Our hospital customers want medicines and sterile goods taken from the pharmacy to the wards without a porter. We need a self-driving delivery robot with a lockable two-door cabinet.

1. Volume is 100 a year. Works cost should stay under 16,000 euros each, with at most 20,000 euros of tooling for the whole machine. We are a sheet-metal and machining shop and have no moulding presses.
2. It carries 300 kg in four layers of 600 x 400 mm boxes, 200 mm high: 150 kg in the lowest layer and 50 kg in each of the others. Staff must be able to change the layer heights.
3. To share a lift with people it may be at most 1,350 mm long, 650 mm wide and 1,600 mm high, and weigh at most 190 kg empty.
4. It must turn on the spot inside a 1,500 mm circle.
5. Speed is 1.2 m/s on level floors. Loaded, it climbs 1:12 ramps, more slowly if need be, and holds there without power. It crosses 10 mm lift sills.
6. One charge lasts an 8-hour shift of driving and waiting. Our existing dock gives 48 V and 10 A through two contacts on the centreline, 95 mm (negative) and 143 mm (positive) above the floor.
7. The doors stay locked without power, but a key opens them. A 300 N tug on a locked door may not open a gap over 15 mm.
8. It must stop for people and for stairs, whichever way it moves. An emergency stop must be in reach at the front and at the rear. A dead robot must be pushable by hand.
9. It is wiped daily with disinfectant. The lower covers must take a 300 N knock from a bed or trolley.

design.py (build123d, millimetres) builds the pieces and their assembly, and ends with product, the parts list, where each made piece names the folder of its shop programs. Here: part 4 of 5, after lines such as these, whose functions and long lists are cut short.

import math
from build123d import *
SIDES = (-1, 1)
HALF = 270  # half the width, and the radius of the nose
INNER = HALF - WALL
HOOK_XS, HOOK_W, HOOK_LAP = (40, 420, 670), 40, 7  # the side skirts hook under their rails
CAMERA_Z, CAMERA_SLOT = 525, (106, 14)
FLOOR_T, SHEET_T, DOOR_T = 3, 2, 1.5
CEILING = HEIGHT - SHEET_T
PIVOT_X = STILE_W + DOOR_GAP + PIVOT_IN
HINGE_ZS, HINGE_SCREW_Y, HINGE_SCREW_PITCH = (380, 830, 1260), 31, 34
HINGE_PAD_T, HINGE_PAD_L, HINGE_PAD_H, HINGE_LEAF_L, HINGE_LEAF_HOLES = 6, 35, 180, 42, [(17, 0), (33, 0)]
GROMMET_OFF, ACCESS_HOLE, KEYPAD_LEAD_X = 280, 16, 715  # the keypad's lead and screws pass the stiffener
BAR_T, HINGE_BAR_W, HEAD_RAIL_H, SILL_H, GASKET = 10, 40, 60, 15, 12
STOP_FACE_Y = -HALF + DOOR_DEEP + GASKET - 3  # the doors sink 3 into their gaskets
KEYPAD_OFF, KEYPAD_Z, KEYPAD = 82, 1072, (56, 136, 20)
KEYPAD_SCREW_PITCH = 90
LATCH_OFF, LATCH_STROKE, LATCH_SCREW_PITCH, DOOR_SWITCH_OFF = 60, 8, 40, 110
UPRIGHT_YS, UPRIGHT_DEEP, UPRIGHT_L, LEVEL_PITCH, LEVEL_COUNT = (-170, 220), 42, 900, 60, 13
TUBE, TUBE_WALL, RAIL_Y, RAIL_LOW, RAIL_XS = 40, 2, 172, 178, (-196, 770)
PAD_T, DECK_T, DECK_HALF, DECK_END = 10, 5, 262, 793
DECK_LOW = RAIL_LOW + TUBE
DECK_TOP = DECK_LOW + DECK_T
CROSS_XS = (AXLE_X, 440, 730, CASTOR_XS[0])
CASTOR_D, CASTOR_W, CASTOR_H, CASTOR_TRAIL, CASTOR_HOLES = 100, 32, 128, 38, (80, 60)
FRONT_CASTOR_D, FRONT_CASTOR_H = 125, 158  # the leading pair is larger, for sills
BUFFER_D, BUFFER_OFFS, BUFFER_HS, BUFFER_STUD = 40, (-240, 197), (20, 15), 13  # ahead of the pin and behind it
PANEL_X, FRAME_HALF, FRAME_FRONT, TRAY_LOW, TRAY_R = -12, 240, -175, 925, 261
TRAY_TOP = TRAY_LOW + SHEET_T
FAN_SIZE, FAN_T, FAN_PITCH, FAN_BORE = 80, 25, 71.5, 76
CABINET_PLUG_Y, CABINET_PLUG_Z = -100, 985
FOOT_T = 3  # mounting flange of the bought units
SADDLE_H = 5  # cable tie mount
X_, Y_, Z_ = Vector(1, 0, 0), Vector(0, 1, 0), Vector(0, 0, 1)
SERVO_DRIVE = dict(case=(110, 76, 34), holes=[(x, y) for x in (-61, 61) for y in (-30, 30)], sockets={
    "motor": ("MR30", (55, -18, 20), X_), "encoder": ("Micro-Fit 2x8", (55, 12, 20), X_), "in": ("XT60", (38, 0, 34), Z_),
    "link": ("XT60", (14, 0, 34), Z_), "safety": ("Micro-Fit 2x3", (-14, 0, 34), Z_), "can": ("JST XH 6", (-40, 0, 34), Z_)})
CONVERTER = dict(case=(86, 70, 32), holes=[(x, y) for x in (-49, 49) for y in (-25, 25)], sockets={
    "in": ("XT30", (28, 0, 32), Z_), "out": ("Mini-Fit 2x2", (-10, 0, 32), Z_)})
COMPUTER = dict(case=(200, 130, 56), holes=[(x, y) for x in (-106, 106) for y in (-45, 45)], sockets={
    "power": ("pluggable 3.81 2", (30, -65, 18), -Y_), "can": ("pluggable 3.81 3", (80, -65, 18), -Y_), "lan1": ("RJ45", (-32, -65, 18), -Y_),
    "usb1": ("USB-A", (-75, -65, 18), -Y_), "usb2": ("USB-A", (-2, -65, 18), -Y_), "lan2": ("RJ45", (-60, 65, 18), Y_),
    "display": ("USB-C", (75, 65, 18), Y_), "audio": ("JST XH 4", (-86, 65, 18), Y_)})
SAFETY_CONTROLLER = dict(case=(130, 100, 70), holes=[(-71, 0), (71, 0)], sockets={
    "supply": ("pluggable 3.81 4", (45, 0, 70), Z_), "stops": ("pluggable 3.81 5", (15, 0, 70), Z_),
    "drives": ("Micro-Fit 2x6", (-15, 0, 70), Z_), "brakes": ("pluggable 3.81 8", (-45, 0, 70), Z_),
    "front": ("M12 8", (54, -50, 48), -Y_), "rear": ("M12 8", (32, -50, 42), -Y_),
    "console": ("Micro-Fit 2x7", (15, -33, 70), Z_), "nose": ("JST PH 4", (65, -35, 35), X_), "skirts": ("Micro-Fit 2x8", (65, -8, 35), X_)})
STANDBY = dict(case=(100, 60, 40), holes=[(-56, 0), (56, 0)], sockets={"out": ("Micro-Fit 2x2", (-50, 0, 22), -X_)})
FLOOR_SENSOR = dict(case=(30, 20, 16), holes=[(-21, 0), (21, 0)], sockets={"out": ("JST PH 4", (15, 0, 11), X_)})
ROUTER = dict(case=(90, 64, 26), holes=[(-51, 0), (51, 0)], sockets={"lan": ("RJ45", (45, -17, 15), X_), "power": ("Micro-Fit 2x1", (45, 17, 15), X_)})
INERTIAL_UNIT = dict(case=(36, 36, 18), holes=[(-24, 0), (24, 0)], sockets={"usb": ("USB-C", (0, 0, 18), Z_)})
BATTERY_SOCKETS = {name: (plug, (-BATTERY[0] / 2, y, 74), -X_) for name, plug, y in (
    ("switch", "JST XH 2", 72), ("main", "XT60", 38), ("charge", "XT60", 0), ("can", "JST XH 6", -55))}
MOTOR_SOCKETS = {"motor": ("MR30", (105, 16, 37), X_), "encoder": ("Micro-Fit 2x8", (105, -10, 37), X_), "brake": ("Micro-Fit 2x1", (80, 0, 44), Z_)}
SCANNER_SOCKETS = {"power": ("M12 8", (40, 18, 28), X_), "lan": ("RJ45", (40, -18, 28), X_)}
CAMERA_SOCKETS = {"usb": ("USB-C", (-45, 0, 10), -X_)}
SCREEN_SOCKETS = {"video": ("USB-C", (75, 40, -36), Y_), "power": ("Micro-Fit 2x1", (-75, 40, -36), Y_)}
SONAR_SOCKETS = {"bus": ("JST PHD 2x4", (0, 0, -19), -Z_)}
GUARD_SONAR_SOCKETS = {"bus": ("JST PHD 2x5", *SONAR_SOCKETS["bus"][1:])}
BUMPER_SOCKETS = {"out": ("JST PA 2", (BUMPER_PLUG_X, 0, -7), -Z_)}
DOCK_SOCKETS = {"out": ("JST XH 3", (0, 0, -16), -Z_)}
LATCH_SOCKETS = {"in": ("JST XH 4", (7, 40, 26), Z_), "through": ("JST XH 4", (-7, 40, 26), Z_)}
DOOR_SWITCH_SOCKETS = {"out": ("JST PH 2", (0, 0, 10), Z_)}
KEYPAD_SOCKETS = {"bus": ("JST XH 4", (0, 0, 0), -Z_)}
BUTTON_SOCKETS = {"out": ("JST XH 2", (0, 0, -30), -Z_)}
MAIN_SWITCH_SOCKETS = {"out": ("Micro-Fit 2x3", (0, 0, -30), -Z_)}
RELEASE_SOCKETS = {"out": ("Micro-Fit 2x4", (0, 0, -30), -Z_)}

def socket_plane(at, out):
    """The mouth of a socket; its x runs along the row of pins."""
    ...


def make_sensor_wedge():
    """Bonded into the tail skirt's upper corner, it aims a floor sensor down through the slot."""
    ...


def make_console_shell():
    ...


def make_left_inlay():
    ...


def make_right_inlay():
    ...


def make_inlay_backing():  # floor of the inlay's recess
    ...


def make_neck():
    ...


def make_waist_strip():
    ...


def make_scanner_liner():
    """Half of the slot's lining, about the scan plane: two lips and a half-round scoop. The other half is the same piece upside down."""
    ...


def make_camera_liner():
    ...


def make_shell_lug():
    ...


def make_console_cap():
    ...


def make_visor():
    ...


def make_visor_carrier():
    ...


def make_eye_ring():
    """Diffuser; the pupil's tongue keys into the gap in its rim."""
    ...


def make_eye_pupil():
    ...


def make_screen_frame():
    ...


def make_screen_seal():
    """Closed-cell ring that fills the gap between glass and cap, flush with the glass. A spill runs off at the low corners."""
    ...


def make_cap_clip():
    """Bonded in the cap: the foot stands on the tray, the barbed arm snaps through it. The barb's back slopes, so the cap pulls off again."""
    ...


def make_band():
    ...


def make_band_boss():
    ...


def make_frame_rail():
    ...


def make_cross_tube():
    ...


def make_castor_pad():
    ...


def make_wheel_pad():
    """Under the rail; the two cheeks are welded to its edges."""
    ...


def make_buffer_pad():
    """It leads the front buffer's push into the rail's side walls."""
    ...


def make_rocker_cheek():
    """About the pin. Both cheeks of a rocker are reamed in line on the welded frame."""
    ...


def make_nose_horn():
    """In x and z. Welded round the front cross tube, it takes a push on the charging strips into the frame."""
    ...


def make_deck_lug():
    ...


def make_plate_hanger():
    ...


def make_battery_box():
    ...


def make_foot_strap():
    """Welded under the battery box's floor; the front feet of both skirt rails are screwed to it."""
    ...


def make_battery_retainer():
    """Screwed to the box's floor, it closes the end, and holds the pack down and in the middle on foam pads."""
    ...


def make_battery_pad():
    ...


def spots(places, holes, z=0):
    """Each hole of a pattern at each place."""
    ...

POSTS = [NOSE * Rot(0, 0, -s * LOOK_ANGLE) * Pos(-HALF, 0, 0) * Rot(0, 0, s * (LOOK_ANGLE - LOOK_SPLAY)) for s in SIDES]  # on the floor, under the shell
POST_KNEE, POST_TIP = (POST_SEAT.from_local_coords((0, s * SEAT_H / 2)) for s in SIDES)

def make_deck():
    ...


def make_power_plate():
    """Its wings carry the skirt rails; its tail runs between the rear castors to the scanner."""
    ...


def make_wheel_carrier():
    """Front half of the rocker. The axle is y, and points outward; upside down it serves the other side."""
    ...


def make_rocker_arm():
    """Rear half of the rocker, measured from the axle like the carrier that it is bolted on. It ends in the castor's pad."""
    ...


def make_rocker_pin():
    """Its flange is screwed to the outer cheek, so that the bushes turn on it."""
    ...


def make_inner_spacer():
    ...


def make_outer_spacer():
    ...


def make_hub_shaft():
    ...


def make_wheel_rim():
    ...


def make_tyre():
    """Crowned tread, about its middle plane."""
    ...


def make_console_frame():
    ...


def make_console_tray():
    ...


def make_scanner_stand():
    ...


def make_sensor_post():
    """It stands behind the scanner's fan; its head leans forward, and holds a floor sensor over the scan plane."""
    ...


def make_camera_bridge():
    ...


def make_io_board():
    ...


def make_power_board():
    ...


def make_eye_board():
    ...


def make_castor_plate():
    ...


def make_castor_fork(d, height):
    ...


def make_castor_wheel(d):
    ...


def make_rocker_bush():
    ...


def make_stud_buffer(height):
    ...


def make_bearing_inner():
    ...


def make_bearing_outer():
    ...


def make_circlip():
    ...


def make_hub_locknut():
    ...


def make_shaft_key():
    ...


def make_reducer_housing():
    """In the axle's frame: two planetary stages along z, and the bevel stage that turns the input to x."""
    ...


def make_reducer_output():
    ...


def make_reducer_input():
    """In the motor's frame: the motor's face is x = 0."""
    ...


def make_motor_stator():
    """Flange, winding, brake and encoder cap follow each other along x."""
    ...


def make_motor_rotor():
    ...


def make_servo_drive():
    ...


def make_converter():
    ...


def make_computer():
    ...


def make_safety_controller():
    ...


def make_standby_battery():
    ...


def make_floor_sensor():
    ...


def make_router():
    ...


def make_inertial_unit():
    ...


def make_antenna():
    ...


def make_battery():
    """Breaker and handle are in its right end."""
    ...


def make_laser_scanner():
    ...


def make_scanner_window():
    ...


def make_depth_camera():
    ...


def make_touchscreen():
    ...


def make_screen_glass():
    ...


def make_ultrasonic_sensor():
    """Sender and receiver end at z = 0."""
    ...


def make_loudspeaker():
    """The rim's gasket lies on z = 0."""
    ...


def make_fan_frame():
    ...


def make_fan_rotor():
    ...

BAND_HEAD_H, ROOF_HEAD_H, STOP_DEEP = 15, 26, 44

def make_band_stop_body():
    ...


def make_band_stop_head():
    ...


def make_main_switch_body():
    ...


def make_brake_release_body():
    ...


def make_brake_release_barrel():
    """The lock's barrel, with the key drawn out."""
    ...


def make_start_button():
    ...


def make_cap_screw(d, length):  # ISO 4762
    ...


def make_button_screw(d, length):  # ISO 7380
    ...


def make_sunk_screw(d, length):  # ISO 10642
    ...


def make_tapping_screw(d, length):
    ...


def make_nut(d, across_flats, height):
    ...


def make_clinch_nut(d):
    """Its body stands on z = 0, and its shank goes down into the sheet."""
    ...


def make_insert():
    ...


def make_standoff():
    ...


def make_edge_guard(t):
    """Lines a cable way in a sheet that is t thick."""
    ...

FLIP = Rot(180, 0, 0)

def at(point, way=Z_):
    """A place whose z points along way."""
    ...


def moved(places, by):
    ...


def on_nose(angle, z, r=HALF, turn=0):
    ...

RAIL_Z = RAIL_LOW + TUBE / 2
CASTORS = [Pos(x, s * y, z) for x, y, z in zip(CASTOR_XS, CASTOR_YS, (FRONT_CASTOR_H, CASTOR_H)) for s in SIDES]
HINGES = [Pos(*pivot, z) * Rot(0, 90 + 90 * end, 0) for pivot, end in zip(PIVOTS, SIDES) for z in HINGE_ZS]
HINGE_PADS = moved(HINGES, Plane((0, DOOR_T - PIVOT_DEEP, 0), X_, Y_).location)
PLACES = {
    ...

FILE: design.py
    "Keypad glass": [KEYPAD_AT * Pos(0, 0, KEYPAD[2] - 2)],
    "Keypad screw": [KEYPAD_AT * Pos(0, s * KEYPAD_SCREW_PITCH / 2, -DOOR_T) * FLIP for s in SIDES],
    "Hinge arm": HINGES,
    "Hinge leaf": HINGES,
    "Hinge pad": HINGE_PADS,
    "Door screw": spots(HINGE_PADS, HINGE_LEAF_HOLES, HINGE_PAD_T + 3),
    "Hinge screw": [hinge * at((SHEET_T + BAR_T + 4 - PIVOT_X, HINGE_SCREW_Y, s * HINGE_SCREW_PITCH / 2), X_) for hinge in HINGES for s in SIDES],
}


def behind(name, grip):
    """The places of the nuts for screws that clamp grip to a sheet."""
    return moved(PLACES[name], Pos(0, 0, -grip - SHEET_T) * FLIP)


PLACES.update({
    "Box nut": behind("Retainer screw", SHEET_T),
    "Frame nut": behind("Panel screw", FOOT_T) + behind("Tray screw", SHEET_T) + behind("Bridge screw", SHEET_T),
    "Post nut": behind("Floor sensor screw", FOOT_T)[:4],
    "Standoff nut": behind("Board standoff", 0),
    "Tray nut": behind("Fan screw", FAN_T) + behind("Router screw", FOOT_T),
})


# ---------------------------------------------------------------- terms for the product's lists

def copies(name, side=None):
    """The copies of a piece; side 0 or 1 gives the first or second half of them."""
    names = [f"{name}-{k + 1}" for k in range(len(PLACES[name]))]
    return names if side is None else names[side * len(names) // 2:(side + 1) * len(names) // 2]


def several(*names, side=None):
    return [copy for name in names for copy in copies(name, side)]


def place_of(copy):
    name, _, number = copy.rpartition("-")
    return PLACES[name][int(number) - 1]


def point(place, local=(0, 0, 0)):
    return [round(v, 3) for v in (place * Pos(local)).position]


def direction(place, local=Z_):
    return [round(v, 5) + 0 for v in (place * Pos(local)).position - place.position]


def thread(male, d, pitch, place, length):
    return {"male": male, "d": d, "pitch": pitch, "from": point(place), "to": point(place, (0, 0, length))}


def tapped(d, pitch, places, depth):
    return [thread(False, d, pitch, place, depth) for place in places]


def made(folder, material, finish, **more):
    return {"folder": folder, "material": material, "finish": finish, **more}


def bought(name, material, finish, grams, **more):
    return {"bought": name, "material": material, "finish": finish, "grams": grams, **more}


def joined(how, some, others):
    """Joins each copy to its share of the others, in their order."""
    some, others = (copies(v) if isinstance(v, str) else v for v in (some, others))
    return [[copy, others[k * len(others) // len(some)], how] for k, copy in enumerate(some)]


def fit(some, way=Z_, travel=40, side=None, beyond=None):
    """Steps that bring copies in along a way in their own frame; those that share a direction go in together. beyond: a further move to the outside."""
    steps = {}
    for copy in copies(some, side) if isinstance(some, str) else some:
        steps.setdefault(tuple(direction(place_of(copy), way)), []).append(copy)
    if beyond:
        return [{"put": names, "path": [[travel * v for v in way], list(beyond)]} for way, names in steps.items()]
    return [{"put": names, "from": list(way), "travel": travel} for way, names in steps.items()]


def put(names, way=None, travel=40):
    return [{"put": names, "from": list(way), "travel": travel} if way is not None else {"put": names}]


def group(name, steps, way, travel):
    return [{"group": name, "steps": steps}, *put(["@" + name], way, travel)]


def joint(name, kind, on, moves, place, axis, **more):
    return {"name": name, "type": kind, "on": on, "moves": moves, "at": point(place), "axis": list(axis), **more}


HANDS, LEAVES = ("left", "right"), ("front", "rear")
CASTOR_NAMES = [f"{end} {hand} castor" for end in LEAVES for hand in HANDS]
DOORS, SIDE_SKIRTS = ["Front door-1", "Rear door-1"], ["Left skirt-1", "Right skirt-1"]
STIFFENERS, CEILING_PANELS = several("Front door stiffener", "Rear door stiffener"), several("Front ceiling panel", "Rear ceiling panel")
CASTOR_PLATES, CASTOR_FORKS, CASTOR_WHEELS = (several("Front castor " + part, "Castor " + part) for part in ("plate", "fork", "wheel"))
CASTOR_SCREWS = [copies("Castor screw")[4 * k:4 * k + 4] for k in range(len(CASTORS))]
ON_ONE_DOOR = [("Meeting gasket",), ("Keypad", "Keypad glass", "Keypad screw", "Door grommet", "Door plug")]


def castor_steps(k):
    screws = [{"put": CASTOR_SCREWS[k][row::2], "path": [[0, 0, -17], [0, 20 * s, 0], [0, 0, -FRONT_CASTOR_H]]} for row, s in enumerate(SIDES)]
    return put([CASTOR_PLATES[k], CASTOR_FORKS[k], CASTOR_WHEELS[k]], -Z_) + screws


def drive_module_steps(k):
    hand, out = HANDS[k], Y_ * SIDES[k]
    one = lambda *names: several(*names, side=k)
    bearings = [list(pair) for pair in zip(one("Hub bearing inner ring"), one("Hub bearing outer ring"))]
    motor = put(one("Motor stator", "Motor rotor")) + fit("Motor key", side=k)
    gearmotor = put(one("Reducer housing", "Reducer output", "Reducer input")) + fit("Output key", side=k) + group(hand + " motor", motor, X_, 40) + fit("Motor screw", side=k)
    wheel = put(one("Wheel rim")) + fit("Tyre", Z_, 60, k)
    spacers = one("Outer spacer")
    steps = [*put(one("Wheel carrier")), *fit("Rocker bush", side=k), *fit(spacers[:1], Z_, 60), *put(bearings[0], out, 50), *fit(spacers[1:]), *fit("Inner spacer", side=k),
             *put(bearings[1], out), *fit("Bearing circlip", side=k), *fit("Hub shaft", Z_, 70, k), *fit("Hub locknut", side=k),
             *group(hand + " gearmotor", gearmotor, -out, 45), *fit("Reducer screw", side=k),
             *put(one("Rocker arm"), Z_), *fit("Arm screw", Z_, 80, k), *fit("Front buffer", side=k), *fit("Rear buffer", side=k),
             *castor_steps(2 + k), *group(hand + " wheel", wheel, out, 50), *fit("Wheel screw", side=k)]
    return group(hand + " rocker", steps, -Z_, 210) + fit("Rocker pin", Z_, 100, k) + fit("Pin screw", side=k)


OPEN_SIDE = (0, 2 * HALF + 20, 0)  # the cabinet is fitted out through the side that the long wall closes


def door_steps(k):
    name = LEAVES[k] + " door"
    skin = put([STIFFENERS[k]]) + fit("Striker", Y_, side=k)  # both electrodes reach the striker only while the box is open
    leaf = put([DOORS[k]]) + group(name + " stiffener", skin, Y_, 40) + fit("Hinge pad", side=k) + fit("Door magnet", side=k) + mounts(DOORS[k])
    leaf += fit("Door pull", side=k) + fit("Pull screw", side=k) + fit("Door grommet" if k else "Meeting gasket")
    hinges = [{"put": list(pair), "path": [[-40 * SIDES[k], 0, 0], [0, -80, 0]]} for pair in zip(copies("Hinge arm", k), copies("Hinge leaf", k))]
    return [*hinges, *fit("Hinge screw", Z_, 50, k, OPEN_SIDE), {"group": name, "steps": leaf},
            {"put": ["@" + name], "from": list(-Y_), "travel": 80, "aside": {copies("Latch bolt")[k]: [0, 0, LATCH_STROKE]}}, *fit("Door screw", Z_, 2 * HALF, k)]


def retainer_steps(k):
    screws = fit(copies("Retainer screw")[k::2], Z_, 15, beyond=(0, 50 * SIDES[k], 0))
    return group(HANDS[k] + " retainer", put(copies("Battery retainer", k)) + fit("Battery pad", side=k), Y_ * SIDES[k], 40) + screws


def floor_sensor_steps(k):
    return fit(copies("Floor sensor")[k:k + 1]) + fit(copies("Floor sensor screw")[2 * k:2 * k + 2])


def post_steps(k):
    post = copies("Sensor post", k)
    return group(HANDS[k] + " post", put(post) + fit("Post nut", side=k) + mounts(*post), Z_, 40) + fit("Post screw", Z_, 150, k) + floor_sensor_steps(k)


def wedge_steps(k):
    steps = put(copies("Sensor wedge", k)) + fit("Wedge insert", side=k) + floor_sensor_steps(2 + k)
    return group(HANDS[k] + " wedge", steps, -X_, 70)


def end_wall_steps(k):
    wall = put(several("Front wall", "Rear wall")[k:k + 1])
    wall += [step for name in ("Hinge bar", "Wall bar") for step in put(copies(name, k), -X_ * SIDES[k])]
    for n, upright in enumerate(copies("Shelf upright", k)):
        nuts = copies("Shelf nut", k)[n * LEVEL_COUNT:(n + 1) * LEVEL_COUNT]
        wall += group(upright.lower(), put([upright]) + fit(nuts, Z_, 50), -X_ * SIDES[k], 50)
    return group(LEAVES[k] + " wall", wall, Z_, 20)


def side_skirt_steps(k):
    steps = put([SIDE_SKIRTS[k]]) + fit("Front trim", Y_, side=k) + fit("Rear trim", Y_, side=k) + fit("Wheel guard", -Z_, side=k)
    steps += fit("Skirt tab", X_, side=k) + fit("Skirt hook", X_, side=k) + fit("Side ultrasonic sensor", -Z_, side=k) + fit("Breaker plug") * k
    rail = fit("Skirt rail", Y_, 60, k) + fit(copies("Rail screw")[k::2], Z_, 85, beyond=(0, 60 * SIDES[k], 0)) + fit("Bumper strip", side=k)
    lift = {"put": [f"@{HANDS[k]} skirt"], "path": [[0, 0, -HOOK_LAP - 2], [0, 50 * SIDES[k], 0]]}
    return [*rail, {"group": HANDS[k] + " skirt", "steps": steps}, lift, *fit("Tab screw", side=k)]


# ---------------------------------------------------------------- wiring
#
# 48 V  battery, 30 A breaker > power board. 25 A fuse > right drive > left drive, 9.5 A each. 10 A fuse > both converters.
#       The nose strips reach the battery's switched charge port, 10 A. All that only the breaker guards is AWG12 silicone wire, good for 38 A.
#       The main switch works the battery's on-off input, and the battery precharges the drives.
# 24 V  converter, 8 A > computer, 1.9 A, and IO board, 2.7 A, which fuses sensors, lamps and fan, cabinet, and the safety circuit (2 A).
# 12 V  converter, 5 A > touchscreen and router, 1.2 A.     5 V  on the IO board; camera and inertial unit take theirs from USB.
# Each servo drive runs one motor (motor lead) with its encoder (feedback lead); drives, battery, IO board and computer share CAN.
# The IO board switches lamps, eyes and fan, and reads door contacts, start button and dock receiver. Sonars, latches and keypad
# are on its RS485 bus; a latch opens on a coded command or with its key. Bus units have in and through pins, so each contact takes one wire.
# A leaf counts as locked, and the robot may leave, only while its door contact is closed and its latch reports the bolt thrown.
# The safety controller reads both stop buttons, on two channels, both scanners and the speed of both wheels. From speed and direction it picks
# each scanner's field: travel (1.1 m, for 1.2 m/s), slow or docking (under 0.1 m/s), so the robot can dock, and back away from a wall.
# The scanners see neither the flanks nor under the front plane. There the controller reads the sonars of band, side skirts and nose skirt, on two
# channels each, and the two bumper strips: a side skirt hangs on its tabs and closes its strip when it is pushed in by 2 mm.
# It also feeds and reads the four floor sensors. It holds reversing, and the tail's corner in a turn, to 0.3 m/s, from which a stop takes 65 mm.
# On a trip the drives stay powered and ramp down; then the controller takes their torque off on two channels (STO) and closes the spring brakes.
# It goes on when the field is clear again; after a stop button it waits for the start button, which is wired to its reset input.
# For pushing by hand, the key switch changes both brakes over to the standby battery while its key is held turned; its third contact holds STO on.
# That feed passes two contacts of the main switch that close only when the robot is off, so on a running robot the key can only close the brakes.
# Power runs on the right and most signals on the left; CAN and RS485 pairs are twisted, inside a braid too. The numbers in a run are free lengths.

PLACES["Tie mount"], TIE_MOUNTS = [], []
PANEL, DECK, TRAY, ROOF, SHELL = "Console frame-1", "Deck-1", "Console tray-1", "Cabinet roof-1", "Console shell-1"


def tie(host, foot, up, along, d):
    """Sticks a tie mount on host, and gives the hold for a bundle that is d across."""
    PLACES["Tie mount"].append(Plane(foot, along, up).location)
    TIE_MOUNTS.append((copies("Tie mount")[-1], host))
    return {"tie": TIE_MOUNTS[-1][0], "at": list(Vector(foot) + up * (SADDLE_H + d / 2)), "along": list(along)}


def stuck_on(*hosts):
    return [mount for mount, host in TIE_MOUNTS if host in hosts]


def mounts(*hosts):
    return fit(stuck_on(*hosts), Z_, 15)


def panel_tie(y, z, d, along=Z_):
    return tie(PANEL, (PANEL_X, y, z), -X_, along, d)


def cheek_tie(side, z, d):
    return tie(PANEL, (FRAME_FRONT + 20, side * (FRAME_HALF - SHEET_T), z), -Y_ * side, Z_, d)


def deck_tie(x, y, d, along=X_, up=-Z_):
    return tie(DECK, (x, y, DECK_TOP if up.Z > 0 else DECK_LOW), up, along, d)


def tube_tie(k, y, d):
    return tie(copies("Cross tube")[k], (CROSS_XS[k], y, RAIL_LOW), -Z_, X_, d)


def rail_tie(k, x, d):
    return tie(copies("Frame rail")[k], (x, SIDES[k] * (RAIL_Y + TUBE / 2), RAIL_Z - 4), Y_ * SIDES[k], X_, d)


def post_tie(k):
    back = Plane(POSTS[k] * at((POST_KNEE.X + SHEET_T, 0, DECK_TOP + 22), X_))
    return tie(copies("Sensor post")[k], back.origin, back.z_dir, back.x_dir, 4)


def shell_tie(angle, z, upright=True):
    wall = Plane(on_nose(angle, z, INNER - 0.2))
    return tie(SHELL, wall.origin, -wall.z_dir, Z_ if upright else wall.x_dir, 3)


def tray_tie(x, y, d):
    return tie(TRAY, (x, y, TRAY_TOP), Z_, X_, d)


def roof_tie(x, y, d):
    return tie(ROOF, (x, y, CEILING), -Z_, X_, d)


def wire_end(copy, by, mouth, out, **more):
    """A wire's end on a bought unit, from the unit's own frame."""
    place = place_of(copy)
    return {"on": copy, "by": by, "at": point(place, mouth), "out": direction(place, out), "row": direction(place, socket_plane(mouth, out).x_dir), **more}


def plug(copy, table, name=None, **more):
    table = table.get("sockets", table)
    return wire_end(copy, *table[name or next(iter(table))], **more)


def battery_plug(name, **more):
    return plug("Battery-1", BATTERY_SOCKETS, name, after=BATTERY_IN, **more)


def header(ref, board="IO board-1", **more):
    return {"board": board, "ref": ref, **more}


def inline(by, mouth, out, mates, **more):
    """One half of a plug pair that hangs in its wires."""
    return {"by": by, "at": list(mouth), "out": list(out), "mates": mates, **more}


def stop_terminals(copy):
    return wire_end(copy, "screw", (0, 0, -STOP_DEEP), -Z_, pitch=4)


def chain(cores, *ends, first=1):
    """Wires from plug to plug; cores are (net, wire, amps). They leave the first plug from pin first, enter each other from pin 1 and go on from its through pins."""
    return [[net, f"{a}.{k + (len(cores) + 1 if link else first)}", f"{b}.{k + 1}", wire, amps]
            for link, (a, b) in enumerate(zip(ends, ends[1:])) for k, (net, wire, amps) in enumerate(cores)]


def xt_pair(plus, wire, amps):
    return [("GND", wire + " black", amps), (plus, wire + " red", amps)]


def lamp(net, to, first):
    return chain([("+24V_LAMP>LAMP+", "AWG26 orange", 0.04), (net + ">LAMP-", "AWG26 grey", 0.04)], "io", to, first=first)


def drive_safety(k):
    """One side's wires from the safety controller: to its drive, and through a pole of the key switch to its brake. The standby feed passes the main switch."""
    hand, side = HANDS[k], HANDS[k][0].upper()
    signals = [(f"{name}_{side}", "AWG26 " + colour, 0.02) for name, colour in (("STO1", "yellow"), ("STO2", "orange"), ("RAMP", "violet"), ("SPEED_A", "green"), ("SPEED_B", "grey"))]
    return [*chain([*signals, ("GND", "AWG26 black", 0.06)], "drives", hand, first=6 * k + 1),
            ["LIFT_" + side, f"brakes.{k + 1}", f"release.{3 * k + 1}", "AWG24 brown", 0.3],
            ["STANDBY", f"standby.{k + 3}", f"switch.{2 * k + 3}", "AWG24 red", 0.3], ["PUSH_" + side, f"switch.{2 * k + 4}", f"release.{3 * k + 3}", "AWG24 orange", 0.3],
            ["BRAKE_" + side, f"release.{3 * k + 2}", hand + "_brake.1", "AWG24 brown", 0.3], ["GND", f"brakes.{k + 3}", hand + "_brake.2", "AWG24 black", 0.3]]


def harness(name, after, ends, holds, runs, wires=(), **more):
    return {"name": name, "after": after, "ends": ends, "holds": holds, "runs": runs, "wires": list(wires), **more}


def lead(name, after, a, b, via, cores, holds=None, cover=None):
    """One run from a to b: single wires, or a cable if cores is its description."""
    run = {"via": ["a", *via, "b"], "cover": cover} if cover else ["a", *via, "b"]
    content = {"cables": [{**cores, "from": "a", "to": "b"}]} if isinstance(cores, dict) else {"wires": chain(cores, "a", "b")}
    return harness(name, after, {"a": a, "b": b}, holds or {}, [run], **content)


def braid(*via):
    return {"via": list(via), "cover": "braid"}


def twisted(*via):
    return {"via": list(via), "cover": "twisted"}


def cable(kind, d, cores):
    return {"kind": kind, "d": d, "cores": [[net, str(pin), str(pin), colour, amps] for pin, (net, colour, amps) in enumerate(cores, 1)]}


def sonars(name, *labels):
    return {label: plug(copy, SONAR_SOCKETS, keyed=SAME_BUS) for label, copy in zip(labels, copies(name + " ultrasonic sensor"))}


def both_sides(pair, table, suffix=""):
    return {hand + suffix: plug(copy, table, keyed="labelled left and right") for hand, copy in zip(HANDS, pair)}


def guard_wires(*kinds):
    """Wires from a socket of the safety controller, pin after pin, to the left and right unit of each kind: (suffix of its end, its first pin, cores)."""
    ways = [(f"{hand.upper()}_{net}", f"{hand}{suffix}.{first + k}", wire, amps) for suffix, first, cores in kinds for hand in HANDS for k, (net, wire, amps) in enumerate(cores)]
    return [[net, f"guard.{pin}", to, wire, amps] for pin, (net, to, wire, amps) in enumerate(ways, 1)]


CAN = [("CANH", "AWG26 yellow", 0.05), ("CANL", "AWG26 green", 0.05), ("GND", "AWG26 black", 0.05)]
RS485 = [("+24V_SENS", "AWG26 red", 0.06), ("GND", "AWG26 black", 0.06), ("RS485_A", "AWG26 white", 0.03), ("RS485_B", "AWG26 blue", 0.03)]
SONAR_GUARD = ("", 2 * len(RS485) + 1, [("CLEAR1", "AWG26 yellow", 0.01), ("CLEAR2", "AWG26 green", 0.01)])
FLOOR_GUARD = ("_floor", 1, [("FLOOR+", "AWG26 brown", 0.03), ("FLOOR1", "AWG26 yellow", 0.01), ("FLOOR-", "AWG26 black", 0.03), ("FLOOR2", "AWG26 green", 0.01)])
BUMPER_GUARD = ("_bumper", 1, [("BUMPER1", "AWG26 violet", 0.01), ("BUMPER2", "AWG26 pink", 0.01)])
KEYPAD_BUS = [("+24V_CAB", "AWG26 red", 0.7), *RS485[1:]]
DOOR_CONTACTS = [[("+24V_CAB", "AWG26 orange", 0.01), (f"DOOR{k}", "AWG26 green", 0.01)] for k in (1, 2)]
CABINET_BUS = [*KEYPAD_BUS, *DOOR_CONTACTS[0], *DOOR_CONTACTS[1]]
PHASES = [(phase, "AWG16 silicone " + colour, 11) for phase, colour in zip("UVW", ("red", "white", "black"))]
FEEDBACK = cable("15x0.14 screened robot cable", 6.8, [
    ("ENC+", "red", 0.15), ("ENC-", "blue", 0.15),
    *[(sign + track, colour, 0.02) for track, pair in zip(("A", "B", "Z", "HALL_U", "HALL_V", "HALL_W"), ("green", "yellow", "grey", "pink", "violet", "brown"))
      for sign, colour in (("", pair), ("/", "white"))], ("DRAIN", "black", 0)])
SCANNER_CABLE = cable("8x0.14 screened cable", 5.4, [
    ("OSSD1", "white", 0.02), ("SCAN+", "brown", 0.25), ("FIELD_A1", "green", 0.01), ("FIELD_A2", "yellow", 0.01),
    ("FIELD_B1", "grey", 0.01), ("FIELD_B2", "pink", 0.01), ("SCAN-", "blue", 0.25), ("OSSD2", "red", 0.02)])
USB, ETHERNET = {"kind": "USB cable", "d": 4, "amps": 0.7}, {"kind": "Cat6", "d": 4.5}
SAME_BUS = "labelled; both sockets carry the same bus"
BOARDS_IN, TRAY_IN, BATTERY_IN = (copies(name)[-1] for name in ("Board screw", "Tray screw", "Retainer screw"))
POWER, CONTROLLER = "Power board-1", "Safety controller-1"
CHARGE_PAIR, SHELL_PAIR = (-290, 0, 192), (-312, 0, 940)  # where the nose skirt and the shell are unplugged

HARNESSES = [
    lead("Battery lead", BOARDS_IN, battery_plug("main", keyed="female"), header("J1", POWER, keyed="male"),
         [150, [-125, 48, 160], [-130, 66, 195], "t1", 190, [-62, 84, 222], [-72, 100, 285]], xt_pair("BAT+", "AWG12 silicone", 25), {"t1": deck_tie(-104, 76, 8)}),
    lead("Drive supply", BOARDS_IN, header("J2", POWER, keyed="female, so the battery lead does not fit"), plug("Servo drive-2", SERVO_DRIVE, "in", keyed=SAME_BUS),
         [140, [-66, 135, 312], "t1", 140, [-26, 102, 215], [0, 98, 194], "t2", 112, "t2a", 118, "t3", 115, "t3a", 115, "t4", 185, [540, 32, 150]], xt_pair("DRIVE+", "AWG12 silicone", 19),
         {"t1": panel_tie(102, 262, 8), "t2": deck_tie(45, 88, 8), "t2a": deck_tie(140, 50, 8), "t3": tube_tie(0, 15, 8), "t3a": deck_tie(338, 15, 8), "t4": tube_tie(1, 15, 8)}),
    harness("Drive safety", BOARDS_IN,
            {**{name: plug(CONTROLLER, SAFETY_CONTROLLER, name) for name in ("drives", "brakes")},
             "release": plug("Brake release body-1", RELEASE_SOCKETS), "standby": plug("Standby battery-1", STANDBY),
             "switch": plug("Main switch body-1", MAIN_SWITCH_SOCKETS), "battery": battery_plug("switch"),
             **{hand: plug(drive, SERVO_DRIVE, "safety", keyed="labelled left and right") for hand, drive in zip(HANDS, copies("Servo drive"))},
             **{hand + "_brake": plug(motor, MOTOR_SOCKETS, "brake") for hand, motor in zip(HANDS, copies("Motor stator"))}},
            {"s0": panel_tie(222, 770, 5), "s1": panel_tie(222, 640, 6), "s2": panel_tie(226, 545, 6), "t0": panel_tie(220, 430, 8), "t0a": panel_tie(220, 325, 8),
             "t1": panel_tie(128, 262, 8), "t2": deck_tie(45, 118, 7), "t2a": deck_tie(140, 82, 7), "t3": tube_tie(0, 45, 7), "t4": deck_tie(338, 45, 7),
             "t4a": deck_tie(395, -30, 3, Y_), "t5": tube_tie(1, 45, 6), "t6": deck_tie(550, 70, 6)},
            [["release", 130, [-60, 205, 830], "s0"], braid("s0", 135, "s1", 100, "s2", 120, "t0", 110, "t0a", 130, [-22, 195, 296], "t1"),
             twisted("switch", 175, [-60, 215, 720], "s1"), ["standby", 95, "s1"], ["drives", 200, [-115, 190, 480], [-60, 222, 462], "t0"], ["brakes", 170, [-108, 210, 505], [-60, 222, 475], "t0"],
             twisted("t1", 205, [-50, 120, 205], [-95, 90, 160], "battery"),
             braid("t1", 140, [-26, 128, 215], [0, 124, 194], "t2", 110, "t2a", 118, "t3", 115, "t4", 115, "t5", 125, "t6"),
             twisted("t4", 110, [385, 68, 195], "right_brake"), twisted("t4", 115, [385, 25, 211], "t4a", 90, [395, -64, 195], "left_brake"),
             twisted("t6", 175, [615, 55, 170], "right"), twisted("t6", 220, [620, 10, 175], "left")],
            [*drive_safety(0), *drive_safety(1), *chain([("+24V_SAFE", "AWG24 red", 0.1), ("GND", "AWG24 black", 0.6)], "brakes", "standby", first=5),
             *[[f"HELD{pin - 6}", f"brakes.{pin}", f"release.{pin}", "AWG26 blue", 0.01] for pin in (7, 8)],
             *chain([("ON+", "AWG24 white", 0.01), ("ON-", "AWG24 grey", 0.01)], "switch", "battery")]),
    lead("Drive link", copies("Power unit screw")[-1], plug("Servo drive-2", SERVO_DRIVE, "link", keyed=SAME_BUS), plug("Servo drive-1", SERVO_DRIVE, "link", keyed=SAME_BUS),
         [130, [596, 0, 130]], xt_pair("DRIVE+", "AWG12 silicone", 9.5)),
    *[lead(f"{hand.title()} motor lead", copies("Power plate screw")[-1], plug(motor, MOTOR_SOCKETS, "motor"), plug(drive, SERVO_DRIVE, "motor"), [160], PHASES, cover="braid")
      for hand, motor, drive in zip(HANDS, copies("Motor stator"), copies("Servo drive"))],
    *[lead(f"{hand.title()} feedback lead", copies("Power plate screw")[-1], plug(motor, MOTOR_SOCKETS, "encoder"), plug(drive, SERVO_DRIVE, "encoder"), [165], FEEDBACK)
      for hand, motor, drive in zip(HANDS, copies("Motor stator"), copies("Servo drive"))],
    lead("Feed of the 24 V converter", BOARDS_IN, header("J3", POWER, keyed=SAME_BUS), plug("Converter 24 V-1", CONVERTER, "in"),
         [230, [-100, 85, 330], "t1", 160, [-120, -95, 285]], xt_pair("AUX+", "AWG16 silicone", 4.4), {"t1": deck_tie(-112, 0, 5, Y_, Z_)}),
    lead("Feed of the 12 V converter", BOARDS_IN, header("J4", POWER, keyed=SAME_BUS), plug("Converter 12 V-1", CONVERTER, "in"),
         [185, [-115, 145, 350]], xt_pair("AUX+", "AWG16 silicone", 1.4)),
    harness("24 V supply", BOARDS_IN, {"converter": plug("Converter 24 V-1", CONVERTER, "out"), "io": header("J1"), "computer": plug("Computer-1", COMPUTER, "power")},
            {"t0": panel_tie(-27, 300, 6), "t1": panel_tie(-27, 370, 6), "t1a": panel_tie(-27, 490, 5), "t2": panel_tie(-27, 610, 5)},
            [braid("converter", 225, [-140, -75, 290], [-60, -35, 270], "t0", 75, "t1"), twisted("t1", 125, "t1a", 125, "t2", 60, "computer"), ["t1", 95, [-55, -45, 412], "io"]],
            [[net, f"converter.{pin + 2 * k}", f"{to}.{pin}", "AWG18 " + colour, 2.7]
             for k, to in enumerate(("io", "computer")) for pin, net, colour in ((1, "+24V_IN", "red"), (2, "GND", "black"))]),
    harness("12 V supply", TRAY_IN,
            {"converter": plug("Converter 12 V-1", CONVERTER, "out"), "router": plug("Router-1", ROUTER, "power"), "screen": plug("Touchscreen-1", SCREEN_SOCKETS, "power")},
            {**{f"c{k}": cheek_tie(1, 370 + 120 * k, 5) for k in range(5)}, "t4": tray_tie(-112, 125, 4.5)},
            [braid("converter", 170, "c0", 125, "c1", 125, "c2", 125, "c3", 125, "c4", 240, [-66, 126, 915], [-76, 125, 940], "t4"),
             ["t4", 55, "router"], ["t4", 250, [-130, 150, 1010], "screen"]],
            [[net, f"converter.{pin + 2 * k}", f"{to}.{pin}", "AWG20 " + colour, 0.7]
             for k, to in enumerate(("router", "screen")) for pin, net, colour in ((1, "+12V", "yellow"), (2, "GND", "black"))]),
    lead("Charge lead", BOARDS_IN, battery_plug("charge", keyed="male, so the battery lead does not fit"), inline("XT60", CHARGE_PAIR, Y_, "Charge pigtail.pair"),
         [114, "t1", 181, [-235, 18, 150], [-272, 40, 180]], xt_pair("CHARGE+", "AWG12 silicone", 10), {"t1": tube_tie(3, 0, 8)}),
    harness("Charge pigtail", copies("Strip screw")[-1],
            {"pair": inline("XT60", CHARGE_PAIR, -Y_, "Charge lead.b"),
             **{pole: wire_end(strip, "ring M4", (0, 0, 0), X_ * side, row=list(X_)) for pole, strip, side in zip(("minus", "plus"), copies("Charging strip"), SIDES)}},
            {"fork": {"at": [-285, -25, 140], "along": [0, 0.5, -0.85]}},
            [["pair", 76, [-288, -40, 175], "fork"], ["fork", 135, [-310, 25, 100], [-338, 30, 95], "minus"], ["fork", 110, [-305, -20, 115], [-335, -32, 138], "plus"]],
            [["GND", "pair.1", "minus.1", "AWG12 silicone black", 10], ["CHARGE+", "pair.2", "plus.1", "AWG12 silicone red", 10]]),

    lead("Computer CAN", BOARDS_IN, header("J2", keyed=SAME_BUS), plug("Computer-1", COMPUTER, "can"), [175, [-48, -78, 580]], CAN, cover="twisted"),
    harness("Chassis CAN", BOARDS_IN,
            {"io": header("J3", keyed=SAME_BUS), "battery": battery_plug("can"),
             **{hand: plug(drive, SERVO_DRIVE, "can", keyed=SAME_BUS) for hand, drive in zip(HANDS, copies("Servo drive"))}},
            {"t1": panel_tie(-95, 360, 2.5), "t1a": panel_tie(-95, 255, 2.5), "t2": deck_tie(50, -100, 2.5), "t2a": deck_tie(140, -72, 2.5), "t3": tube_tie(0, -45, 2.5),
             "t3a": deck_tie(338, -45, 2.5), "t4": tube_tie(1, -45, 2.5), "t5": deck_tie(570, -55, 2.5)},
            [twisted("io", 90, "t1", 110, "t1a", 135, [-24, -98, 215], "t2", 100, "t2a", 112, "t3", 116, "t3a", 116, "t4", 142, "t5", 190, [645, -50, 170], "left"),
             twisted("t1a", 195, [-50, -85, 205], [-95, -62, 160], "battery"), twisted("left", 125, [652, 0, 118], "right")],
            chain(CAN, "io", "battery", "left", "right")),
    lead("Scanner Ethernet", copies("Stand screw")[-1], plug("Laser scanner-1", SCANNER_SOCKETS, "lan"), plug("Computer-1", COMPUTER, "lan1"),
         [235, [-90, 20, 280], "t0", 125, "t1", 125, "t2", 90], ETHERNET, {f"t{k}": panel_tie(32, 330 + 120 * k, 4.5) for k in range(3)}),
    lead("Front scanner lead", copies("Stand screw")[-1], plug("Laser scanner-1", SCANNER_SOCKETS, "power"), plug(CONTROLLER, SAFETY_CONTROLLER, "front", keyed="labelled front"),
         [235, [-80, 46, 275], "t1", 115], SCANNER_CABLE, {"t1": panel_tie(53, 335, 5.4)}),
    lead("Rear scanner lead", BOARDS_IN, plug("Laser scanner-2", SCANNER_SOCKETS, "power"), plug(CONTROLLER, SAFETY_CONTROLLER, "rear", keyed="labelled rear"),
         [220, [668, -18, 115], [655, -16, 185], "t6", 152, "t5", 115, "t4", 115, "t3", 115, "t2a", 108, "t2", 235, [0, 62, 188], [-45, 68, 205], [-48, 68, 245], "t0", 115], SCANNER_CABLE,
         {"t0": panel_tie(74, 335, 5.4), "t2": deck_tie(65, 55, 5.4), "t2a": deck_tie(150, 15, 5.4), "t3": tube_tie(0, -15, 5.4),
          "t4": deck_tie(338, -15, 5.4), "t5": tube_tie(1, -15, 5.4), "t6": deck_tie(580, -15, 5.4)}),
    lead("Inertial unit USB", BOARDS_IN, plug("Inertial unit-1", INERTIAL_UNIT), plug("Computer-1", COMPUTER, "usb2"),
         [105, "t0", 115, "t1", 115, "t2", 85], USB, {f"t{k}": panel_tie(2, 350 + 110 * k, 4) for k in range(3)}),
    lead("Camera USB", copies("Bridge screw")[-1], plug("Depth camera-1", CAMERA_SOCKETS), plug("Computer-1", COMPUTER, "usb1"),
         [115, [-320, 98, 540], "t1", 300, [-80, 90, 600]], USB, {"t1": {"tie": "Camera bridge-1", "at": [-262, 135, CAMERA_Z + 20], "along": [0.6, 0.8, 0]}}),
    lead("Router Ethernet", TRAY_IN, plug("Computer-1", COMPUTER, "lan2"), plug("Router-1", ROUTER, "lan"), [230, [-42, 72, 920], [-85, 78, 955]], ETHERNET),
    lead("Screen USB", TRAY_IN, plug("Computer-1", COMPUTER, "display"), plug("Touchscreen-1", SCREEN_SOCKETS, "video"), [385, [-35, -72, 926], [-40, -20, 1040]], USB),
    harness("Loudspeakers", "Number plate-1",
            {"computer": plug("Computer-1", COMPUTER, "audio"),
             **{hand: wire_end(speaker, "solder", (0, -24, -10.5), -Y_, pitch=8) for hand, speaker in zip(HANDS, copies("Loudspeaker"))}},
            {f"t{k}": tie("Front wall-1", (0, y, 1020), -X_, Y_, 3) for k, y in enumerate((135, 0, -135))},
            [twisted("computer", 240, [-28, 100, 926], "t0", 170, [-45, 235, 965], "right"), twisted("t0", 165, "t1", 140, "t2", 170, [-45, -235, 965], "left")],
            [[hand.upper() + pole, f"computer.{pin + 2 * k}", f"{hand}.{pin}", "AWG24 " + colour, 0.8]
             for k, hand in enumerate(HANDS) for pin, pole, colour in ((1, "+", "red"), (2, "-", "black"))]),

    harness("Stop circuit and cabinet feed", "Cabinet socket nut-1",
            {"io": header("J9"), "safe": header("J10"), "supply": plug(CONTROLLER, SAFETY_CONTROLLER, "supply"), "stops": plug(CONTROLLER, SAFETY_CONTROLLER, "stops"),
             "button": stop_terminals("Front stop button body-1"), "cabinet": wire_end("Cabinet socket-1", "M12 12", (0, 0, 12), Z_)},
            {"t1": panel_tie(105, 585, 4, Y_), "t2": panel_tie(-100, 585, 4, Y_), "t3": panel_tie(-135, 630, 5), "t3a": panel_tie(-135, 740, 5),
             "t4": panel_tie(-135, 850, 5), "fork": {"at": [-70, -105, 945], "along": list(Z_)}},
            [["supply", 170, [-105, 105, 565], [-55, 125, 588], "t1"], ["stops", 175, [-105, 130, 565], [-55, 138, 588], "t1"], ["safe", 115, "t2"], ["io", 145, "t3"],
             braid("t1", 215, [-30, 0, 585], "t2", 65, "t3", 115, "t3a", 115, "t4", 120, "fork"), ["fork", 55, "cabinet"], ["fork", 140, "button"]],
            [*chain(CABINET_BUS, "io", "cabinet"),
             *chain([("+24V_SAFE", "AWG22 red", 1.5), ("GND", "AWG22 black", 1.5), ("START", "AWG24 white", 0.01), ("SAFE_OK", "AWG24 green", 0.01)], "safe", "supply"),
             *[[f"STOP{k}_{n}", a, b, "AWG24 yellow", 0.02] for k in (1, 2) for n, (a, b) in enumerate((
                 (f"stops.{2 * k - 1}", f"button.{2 * k - 1}"), (f"button.{2 * k}", f"cabinet.{7 + 2 * k}"), (f"cabinet.{8 + 2 * k}", f"stops.{2 * k}")))]]),
    harness("Cabinet", copies("Door switch")[-1],
            {"socket": wire_end("Cabinet socket-1", "solder", (0, 0, -12), -Z_, pitch=1), "button": stop_terminals("Rear stop button body-1"),
             "link": plug("Latch body-1", LATCH_SOCKETS, "through", keyed=SAME_BUS),
             **{f"latch{k}": plug(f"Latch body-{k}", LATCH_SOCKETS, keyed=SAME_BUS) for k in (1, 2)}, **{f"door{k}": plug(f"Door switch-{k}", DOOR_SWITCH_SOCKETS) for k in (1, 2)}},
            {"t1": tie("Front wall-1", (SHEET_T, CABINET_PLUG_Y, 1035), X_, Z_, 6), "t2": tie("Front wall-1", (SHEET_T, CABINET_PLUG_Y, 1330), X_, Z_, 6),
             "t3": roof_tie(110, CABINET_PLUG_Y, 6), "t4": roof_tie(245, -170, 6), "t5": roof_tie(400, -170, 5), "t5a": roof_tie(525, -170, 5), "t6": roof_tie(670, -60, 4)},
            [["socket", 58, "t1"], braid("t1", 297, "t2", 140, "t3", 162, "t4", 160, "t5", 130, "t5a", 195, "t6"), ["t6", 135, [745, -15, 1348], "button"],
             ["t4", 90, "door1"], twisted("t4", 110, "latch1"), twisted("link", 80, "t5"), twisted("t5", 80, "latch2"), ["t5a", 80, "door2"]],
            [*chain(KEYPAD_BUS, "socket", "latch1"), *chain(KEYPAD_BUS, "link", "latch2"),
             *[wire for k in (1, 2) for wire in chain(DOOR_CONTACTS[k - 1], "socket", f"door{k}", first=3 + 2 * k)],
             *[[f"STOP{k}_{n}", f"socket.{6 + 2 * k + n}", f"button.{2 * k + n - 2}", "AWG24 yellow", 0.02] for k in (1, 2) for n in (1, 2)]]),
    lead("Keypad lead", copies("Door switch")[-1], plug("Latch body-2", LATCH_SOCKETS, "through", keyed=SAME_BUS), plug("Keypad-1", KEYPAD_SOCKETS, fitted_in_place=True),
         [150, [500, -188, 1380], "t1", 145, "t2", 245, [715, -235, 1240], "t3", 370, [715, -243, 1082], [683, -243, 1072], [672, -260, 1072], [580, -260, 1010], [500, -259, 1065]], KEYPAD_BUS,
         {"t1": roof_tie(600, -200, 4), "t2": tie("Head rail-1", (KEYPAD_LEAD_X, STOP_FACE_Y + BAR_T, 1352), Y_, Z_, 4),
          "t3": {**tie("Rear door-1", (740, DOOR_T - HALF, 1130), Y_, Z_, 4), "after": copies("Door screw")[-1]}}, "sleeve"),

    harness("Shell sonars", copies("Shell ultrasonic sensor")[-1],
            {"pair": inline("JST SM 4", SHELL_PAIR, -X_, "Cap.shell"), **sonars("Shell", "high", "middle", "low_left", "low_right")},
            {f"t{k}": shell_tie(*spot) for k, spot in enumerate(((0, 875), (8, 670), (20, 525), (30, 370, False), (67, 315), (22, 262, False), (-20, 262, False)))},
            [twisted("pair", 120, [-345, 0, 955], [-352, 0, 926], "t0", 125, "high", 140, "t1", 162, "t2", 165, "middle", 170, "t3", 195, "t4", 165, [-250, -200, 262], "low_left",
                     130, "t5", 195, "t6", 135, "low_right")],
            chain(RS485, "pair", "high", "middle", "low_left", "low_right")),
    harness("Band sonars", copies("Floor sensor screw", 0)[-1],
            {"io": header("J5", keyed=SAME_BUS), "guard": plug(CONTROLLER, SAFETY_CONTROLLER, "console"),
             **both_sides(copies("Band ultrasonic sensor"), GUARD_SONAR_SOCKETS), **both_sides(copies("Floor sensor", 0), FLOOR_SENSOR, "_floor")},
            {"t1": cheek_tie(-1, 330, 4), "t2": post_tie(0), "t3": post_tie(1), "t4": cheek_tie(1, 330, 5)},
            [twisted("io", 70, "left", 160, [-90, -222, 390], "t1", 200, [-195, -195, 258], "t2", 240, "t3", 200, [-195, 195, 258], "t4", 160, [-90, 222, 390], "right"),
             braid("guard", 235, [-125, 150, 450], "t4"), ["t1", 165, [-190, -200, 365], "left_floor"], ["t4", 165, [-190, 200, 365], "right_floor"]],
            [*chain(RS485, "io", "left", "right"), *guard_wires(SONAR_GUARD, FLOOR_GUARD)]),

    harness("Nose skirt", BOARDS_IN,
            {"io": header("J6"), "guard": plug(CONTROLLER, SAFETY_CONTROLLER, "nose"), "dock": plug("Dock receiver-1", DOCK_SOCKETS),
             **both_sides(copies("Nose ultrasonic sensor"), GUARD_SONAR_SOCKETS), **{hand + "_lamp": header("J1", board) for hand, board in zip(HANDS, copies("Amber lamp board"))}},
            {"t0": panel_tie(-60, 345, 2.5, Y_), "t1": panel_tie(-135, 310, 6), "t2": tube_tie(3, -75, 6),
             "t3": deck_tie(-228, -112, 2, Y_), "t3a": deck_tie(-228, -30, 4, Y_), "t4": deck_tie(-228, 85, 4, Y_)},
            [["io", 140, "t1"], twisted("guard", 225, "t0", 100, "t1"), braid("t1", 238, [-66, -110, 222], [-120, -80, 175], "t2"),
             ["t2", 105, [-215, -80, 180], "t3", 165, [-225, -165, 185], "left_lamp"],
             twisted("t2", 241, [-250, -76, 150], [-275, -110, 150], "left"), ["t2", 271, [-260, -70, 150], [-290, -100, 115], "dock"], braid("t2", 112, [-214, -70, 185], "t3a", 120, "t4"),
             twisted("t4", 215, [-255, 112, 170], [-290, 80, 145], "right"), ["t4", 205, [-215, 160, 185], "right_lamp"]],
            [*chain(RS485, "io", "left", "right"), *lamp("LAMP_L", "left_lamp", 5), *lamp("LAMP_R", "right_lamp", 7),
             *chain([*RS485[:2], ("DOCK", "AWG26 violet", 0.01)], "io", "dock", first=9), *guard_wires(SONAR_GUARD)]),
    harness("Rear skirts", BOARDS_IN,
            {"io": header("J7"), "guard": plug(CONTROLLER, SAFETY_CONTROLLER, "skirts"), **both_sides(copies("Side ultrasonic sensor"), GUARD_SONAR_SOCKETS),
             **both_sides(copies("Floor sensor", 1), FLOOR_SENSOR, "_floor"), **both_sides(copies("Bumper strip"), BUMPER_SOCKETS, "_bumper"),
             **{hand + "_lamp": header("J1", board) for hand, board in zip(HANDS, copies("Red lamp board"))}},
            {"t0": panel_tie(-60, 385, 6, Y_), "t1": panel_tie(-160, 305, 7), "t2": deck_tie(25, -132, 7), "t2a": deck_tie(145, -108, 7), "t3": tube_tie(0, -85, 7),
             "t3a": deck_tie(338, -85, 7), "t4": tube_tie(1, -85, 7), "t5": deck_tie(505, -75, 5, Y_), "t6": deck_tie(482, 80, 5, Y_),
             **{hand + "_under": tie(rail, (478, side * RAIL_Y, RAIL_LOW), -Z_, Y_, 6) for hand, rail, side in zip(HANDS, copies("Frame rail"), SIDES)},
             **{f"{hand}_{name}": rail_tie(k, x, d) for k, hand in enumerate(HANDS) for name, x, d in (("side", 590, 6), ("rail", 750, 3))}},
            [["io", 150, "t1"], braid("guard", 215, "t0", 155, "t1"),
             braid("t1", 165, [-30, -128, 215], "t2", 127, "t2a", 108, "t3", 116, "t3a", 116, "t4", 118, [478, -120, 170], "left_under"),
             braid("t4", 110, [490, -104, 192], "t5", 162, "t6", 110, [480, 138, 176], "right_under"),
             *[run for hand, s in zip(HANDS, SIDES) for run in (
                 braid(hand + "_under", 148, [495, 212 * s, 188], hand + "_side"), twisted(hand + "_side", 140, [655, 215 * s, 200], [676, 228 * s, 175], hand),
                 twisted(hand + "_side", 165, [552, 225 * s, 185], [550, 240 * s, 125], hand + "_bumper"),
                 [hand + "_side", 163, hand + "_rail", 136, [792, 222 * s, 160], hand + "_lamp"], [hand + "_rail", 115, [790, 210 * s, 182], [806, 205 * s, 160], hand + "_floor"])]],
            [*chain(RS485, "io", "left", "right"), *lamp("TAIL", "left_lamp", 5), *lamp("TAIL", "right_lamp", 7), *guard_wires(SONAR_GUARD, FLOOR_GUARD, BUMPER_GUARD)]),
    harness("Cap", TRAY_IN,
            {"io": header("J8"), "bus": header("J4", keyed=SAME_BUS), "shell": inline("JST SM 4", SHELL_PAIR, X_, "Shell sonars.pair"),
             "start": plug("Start button body-1", BUTTON_SOCKETS), "fan": wire_end("Fan frame-1", "lead", (-FAN_SIZE / 2, -25, 5), -X_),
             **{hand: header("J1", board) for hand, board in zip(HANDS, copies("Eye board"))}},
            {"t1": panel_tie(-165, 610, 5.5), "t1a": panel_tie(-165, 745, 5.5), "t2": panel_tie(-165, 880, 5.5), "t3": tray_tie(-125, -125, 5.5), "t4": tray_tie(-245, -20, 4)},
            [["io", 120, "t1"], twisted("bus", 120, "t1"), braid("t1", 140, "t1a", 140, "t2", 155, [-55, -128, 922], [-80, -126, 942], "t3"),
             ["t3", 145, [-150, -70, 935], "fan"], ["t3", 215, "start"], braid("t3", 172, "t4"), ["t4", 210, "left"], ["t4", 235, "right"], twisted("t4", 66, "shell")],
            [*chain(RS485, "bus", "shell"), *lamp("EYES", "left", 1), *lamp("EYES", "right", 3),
             *chain([("+24V_SAFE", "AWG26 red", 0.01), ("START", "AWG26 green", 0.01)], "io", "start", first=5),
             *chain([("+24V_LAMP", "AWG26 red", 0.09), ("FAN", "AWG26 blue", 0.09)], "io", "fan", first=7)]),
]


def placed(name, piece):
    return [place * piece for place in PLACES[name]]


if __name__ == "__main__":
    assembly = Compound(children=[
        *placed("Frame rail", make_frame_rail()),  # Frame rail
        *placed("Cross tube", make_cross_tube()),  # Cross tube
        *placed("Castor pad", make_castor_pad()),  # Castor pad
        *placed("Nose horn", make_nose_horn()),  # Nose horn
        *placed("Wheel pad", make_wheel_pad()),  # Wheel pad
        *placed("Buffer pad", make_buffer_pad()),  # Buffer pad
        *placed("Rocker cheek", make_rocker_cheek()),  # Rocker cheek
        *placed("Deck lug", make_deck_lug()),  # Deck lug
        *placed("Plate hanger", make_plate_hanger()),  # Plate hanger
        *placed("Battery box", make_battery_box()),  # Battery box
        *placed("Foot strap", make_foot_strap()),  # Foot strap
        *placed("Battery", make_battery()),  # Battery
        *placed("Battery retainer", make_battery_retainer()),  # Battery retainer
        *placed("Battery pad", make_battery_pad()),  # Battery pad
        *placed("Retainer screw", make_button_screw(4, 8)),  # Retainer screw
        *placed("Box nut", make_clinch_nut(4)),  # Box nut
        *placed("Deck", make_deck()),  # Deck
        *placed("Deck edge guard", make_edge_guard(DECK_T)),  # Deck edge guard
        *placed("Deck screw", make_sunk_screw(6, 16)),  # Deck screw
        *placed("Front castor plate", make_castor_plate()),  # Front castor plate
        *placed("Front castor fork", make_castor_fork(FRONT_CASTOR_D, FRONT_CASTOR_H)),  # Front castor fork
        *placed("Front castor wheel", make_castor_wheel(FRONT_CASTOR_D)),  # Front castor wheel
        *placed("Castor plate", make_castor_plate()),  # Castor plate
        *placed("Castor fork", make_castor_fork(CASTOR_D, CASTOR_H)),  # Castor fork
        *placed("Castor wheel", make_castor_wheel(CASTOR_D)),  # Castor wheel
        *placed("Castor screw", make_button_screw(8, 16)),  # Castor screw
        *placed("Wheel carrier", make_wheel_carrier()),  # Wheel carrier
        *placed("Rocker bush", make_rocker_bush()),  # Rocker bush
        *placed("Rocker arm", make_rocker_arm()),  # Rocker arm
        *placed("Arm screw", make_cap_screw(8, 70)),  # Arm screw
        *placed("Front buffer", make_stud_buffer(BUFFER_HS[0])),  # Front buffer
        *placed("Rear buffer", make_stud_buffer(BUFFER_HS[1])),  # Rear buffer
        *placed("Rocker pin", make_rocker_pin()),  # Rocker pin
        *placed("Pin screw", make_cap_screw(5, 12)),  # Pin screw
        *placed("Hub bearing inner ring", make_bearing_inner()),  # Hub bearing inner ring
        *placed("Hub bearing outer ring", make_bearing_outer()),  # Hub bearing outer ring
        *placed("Inner spacer", make_inner_spacer()),  # Inner spacer
        *placed("Outer spacer", make_outer_spacer()),  # Outer spacer
        *placed("Bearing circlip", make_circlip()),  # Bearing circlip
        *placed("Hub shaft", make_hub_shaft()),  # Hub shaft
        *placed("Hub locknut", make_hub_locknut()),  # Hub locknut
        *placed("Wheel rim", make_wheel_rim()),  # Wheel rim
        *placed("Tyre", make_tyre()),  # Tyre
        *placed("Wheel screw", make_cap_screw(8, 20)),  # Wheel screw
        *placed("Reducer housing", make_reducer_housing()),  # Reducer housing
        *placed("Reducer output", make_reducer_output()),  # Reducer output
        *placed("Reducer input", make_reducer_input()),  # Reducer input
        *placed("Output key", make_shaft_key()),  # Output key
        *placed("Reducer screw", make_cap_screw(5, 16)),  # Reducer screw
        *placed("Motor stator", make_motor_stator()),  # Motor stator
        *placed("Motor rotor", make_motor_rotor()),  # Motor rotor
        *placed("Motor key", make_shaft_key()),  # Motor key
        *placed("Motor screw", make_cap_screw(5, 16)),  # Motor screw
        *placed("Power plate", make_power_plate()),  # Power plate
        *placed("Power plate screw", make_button_screw(6, 16)),  # Power plate screw
        *placed("Servo drive", make_servo_drive()),  # Servo drive
        *placed("Power unit screw", make_button_screw(4, 8)),  # Power unit screw
        *placed("Converter 24 V", make_converter()),  # Converter 24 V
        *placed("Converter 12 V", make_converter()),  # Converter 12 V
        *placed("Inertial unit", make_inertial_unit()),  # Inertial unit
        *placed("Deck unit screw", make_button_screw(4, 8)),  # Deck unit screw
        *placed("Sensor post", make_sensor_post()),  # Sensor post
        *placed("Post nut", make_clinch_nut(4)),  # Post nut
        *placed("Post screw", make_button_screw(4, 8)),  # Post screw
        *placed("Sensor wedge", make_sensor_wedge()),  # Sensor wedge
        *placed("Wedge insert", make_insert()),  # Wedge insert
        *placed("Floor sensor", make_floor_sensor()),  # Floor sensor
        *placed("Floor sensor screw", make_button_screw(4, 8)),  # Floor sensor screw
        *placed("Scanner stand", make_scanner_stand()),  # Scanner stand
        *placed("Laser scanner", make_laser_scanner()),  # Laser scanner
        *placed("Scanner window", make_scanner_window()),  # Scanner window
        *placed("Scanner screw", make_button_screw(4, 8)),  # Scanner screw
        *placed("Rear scanner screw", make_button_screw(4, 12)),  # Rear scanner screw
        *placed("Stand screw", make_button_screw(4, 8)),  # Stand screw
        *placed("Console frame", make_console_frame()),  # Console frame
        *placed("Frame nut", make_clinch_nut(4)),  # Frame nut
        *placed("Standoff nut", make_clinch_nut(3)),  # Standoff nut
        *placed("Console bolt", make_button_screw(8, 16)),  # Console bolt
        *placed("Computer", make_computer()),  # Computer
        *placed("Safety controller", make_safety_controller()),  # Safety controller
        *placed("Standby battery", make_standby_battery()),  # Standby battery
        *placed("Panel screw", make_button_screw(4, 8)),  # Panel screw
        *placed("Board standoff", make_standoff()),  # Board standoff
        *placed("IO board", make_io_board()),  # IO board
        *placed("Power board", make_power_board()),  # Power board
        *placed("Board screw", make_button_screw(3, 6)),  # Board screw
        *placed("Camera bridge", make_camera_bridge()),  # Camera bridge
        *placed("Depth camera", make_depth_camera()),  # Depth camera
        *placed("Camera screw", make_button_screw(3, 6)),  # Camera screw
        *placed("Bridge screw", make_button_screw(4, 8)),  # Bridge screw
        *placed("Console tray", make_console_tray()),  # Console tray
        *placed("Tray edge guard", make_edge_guard(SHEET_T)),  # Tray edge guard
        *placed("Tray screw", make_button_screw(4, 8)),  # Tray screw
        *placed("Tray nut", make_clinch_nut(4)),  # Tray nut
        *placed("Fan frame", make_fan_frame()),  # Fan frame
        *placed("Fan rotor", make_fan_rotor()),  # Fan rotor
        *placed("Fan screw", make_button_screw(4, 30)),  # Fan screw
        *placed("Router", make_router()),  # Router
        *placed("Router antenna", make_antenna()),  # Router antenna
        *placed("Router screw", make_button_screw(4, 8)),  # Router screw
        *placed("Band", make_band()),  # Band
        *placed("Band boss", make_band_boss()),  # Band boss
        *placed("Band screw", make_button_screw(5, 12)),  # Band screw
        *placed("Loudspeaker", make_loudspeaker()),  # Loudspeaker
        *placed("Front stop button body", make_band_stop_body()),  # Front stop button body
        *placed("Front stop button head", make_band_stop_head()),  # Front stop button head
        *placed("Front stop button nut", make_nut(22, 26, 5)),  # Front stop button nut
        *placed("Main switch body", make_main_switch_body()),  # Main switch body
        *placed("Main switch button", make_start_button()),  # Main switch button
        *placed("Main switch nut", make_nut(22, 25, 3)),  # Main switch nut
        *placed("Brake release body", make_brake_release_body()),  # Brake release body
        *placed("Brake release barrel", make_brake_release_barrel()),  # Brake release barrel
        *placed("Brake release nut", make_nut(22, 25, 3)),  # Brake release nut
        *placed("Shell ultrasonic sensor", make_ultrasonic_sensor()),  # Shell ultrasonic sensor
        *placed("Band ultrasonic sensor", make_ultrasonic_sensor()),  # Band ultrasonic sensor
        *placed("Nose ultrasonic sensor", make_ultrasonic_sensor()),  # Nose ultrasonic sensor
        *placed("Side ultrasonic sensor", make_ultrasonic_sensor()),  # Side ultrasonic sensor
        *placed("Console shell", make_console_shell()),  # Console shell
        *placed("Neck", make_neck()),  # Neck
        *placed("Waist strip", make_waist_strip()),  # Waist strip
        *placed("Left inlay", make_left_inlay()),  # Left inlay
        *placed("Right inlay", make_right_inlay()),  # Right inlay
        *placed("Inlay backing", make_inlay_backing()),  # Inlay backing
        *placed("Wide slot liner", make_scanner_liner()),  # Wide slot liner
        *placed("Short slot liner", make_camera_liner()),  # Short slot liner
        *placed("Shell lug", make_shell_lug()),  # Shell lug
        *placed("Shell insert", make_insert()),  # Shell insert
        *placed("Lower shell screw", make_button_screw(4, 12)),  # Lower shell screw
        *placed("Upper shell screw", make_button_screw(4, 8)),  # Upper shell screw
        *placed("Console cap", make_console_cap()),  # Console cap
        *placed("Cap clip", make_cap_clip()),  # Cap clip
        *placed("Visor", make_visor()),  # Visor
        *placed("Visor carrier", make_visor_carrier()),  # Visor carrier
        *placed("Eye ring", make_eye_ring()),  # Eye ring
        *placed("Eye pupil", make_eye_pupil()),  # Eye pupil
        *placed("Eye board", make_eye_board()),  # Eye board
        *placed("Eye screw", make_tapping_screw(2.9, 9.5)),  # Eye screw
        *placed("Screen frame", make_screen_frame()),  # Screen frame
        *placed("Screen insert", make_insert()),  # Screen insert
        *placed("Touchscreen", make_touchscreen()),  # Touchscreen
        *placed("Touchscreen glass", make_screen_glass()),  # Touchscreen glass
        *placed("Screen seal", make_screen_seal()),  # Screen seal
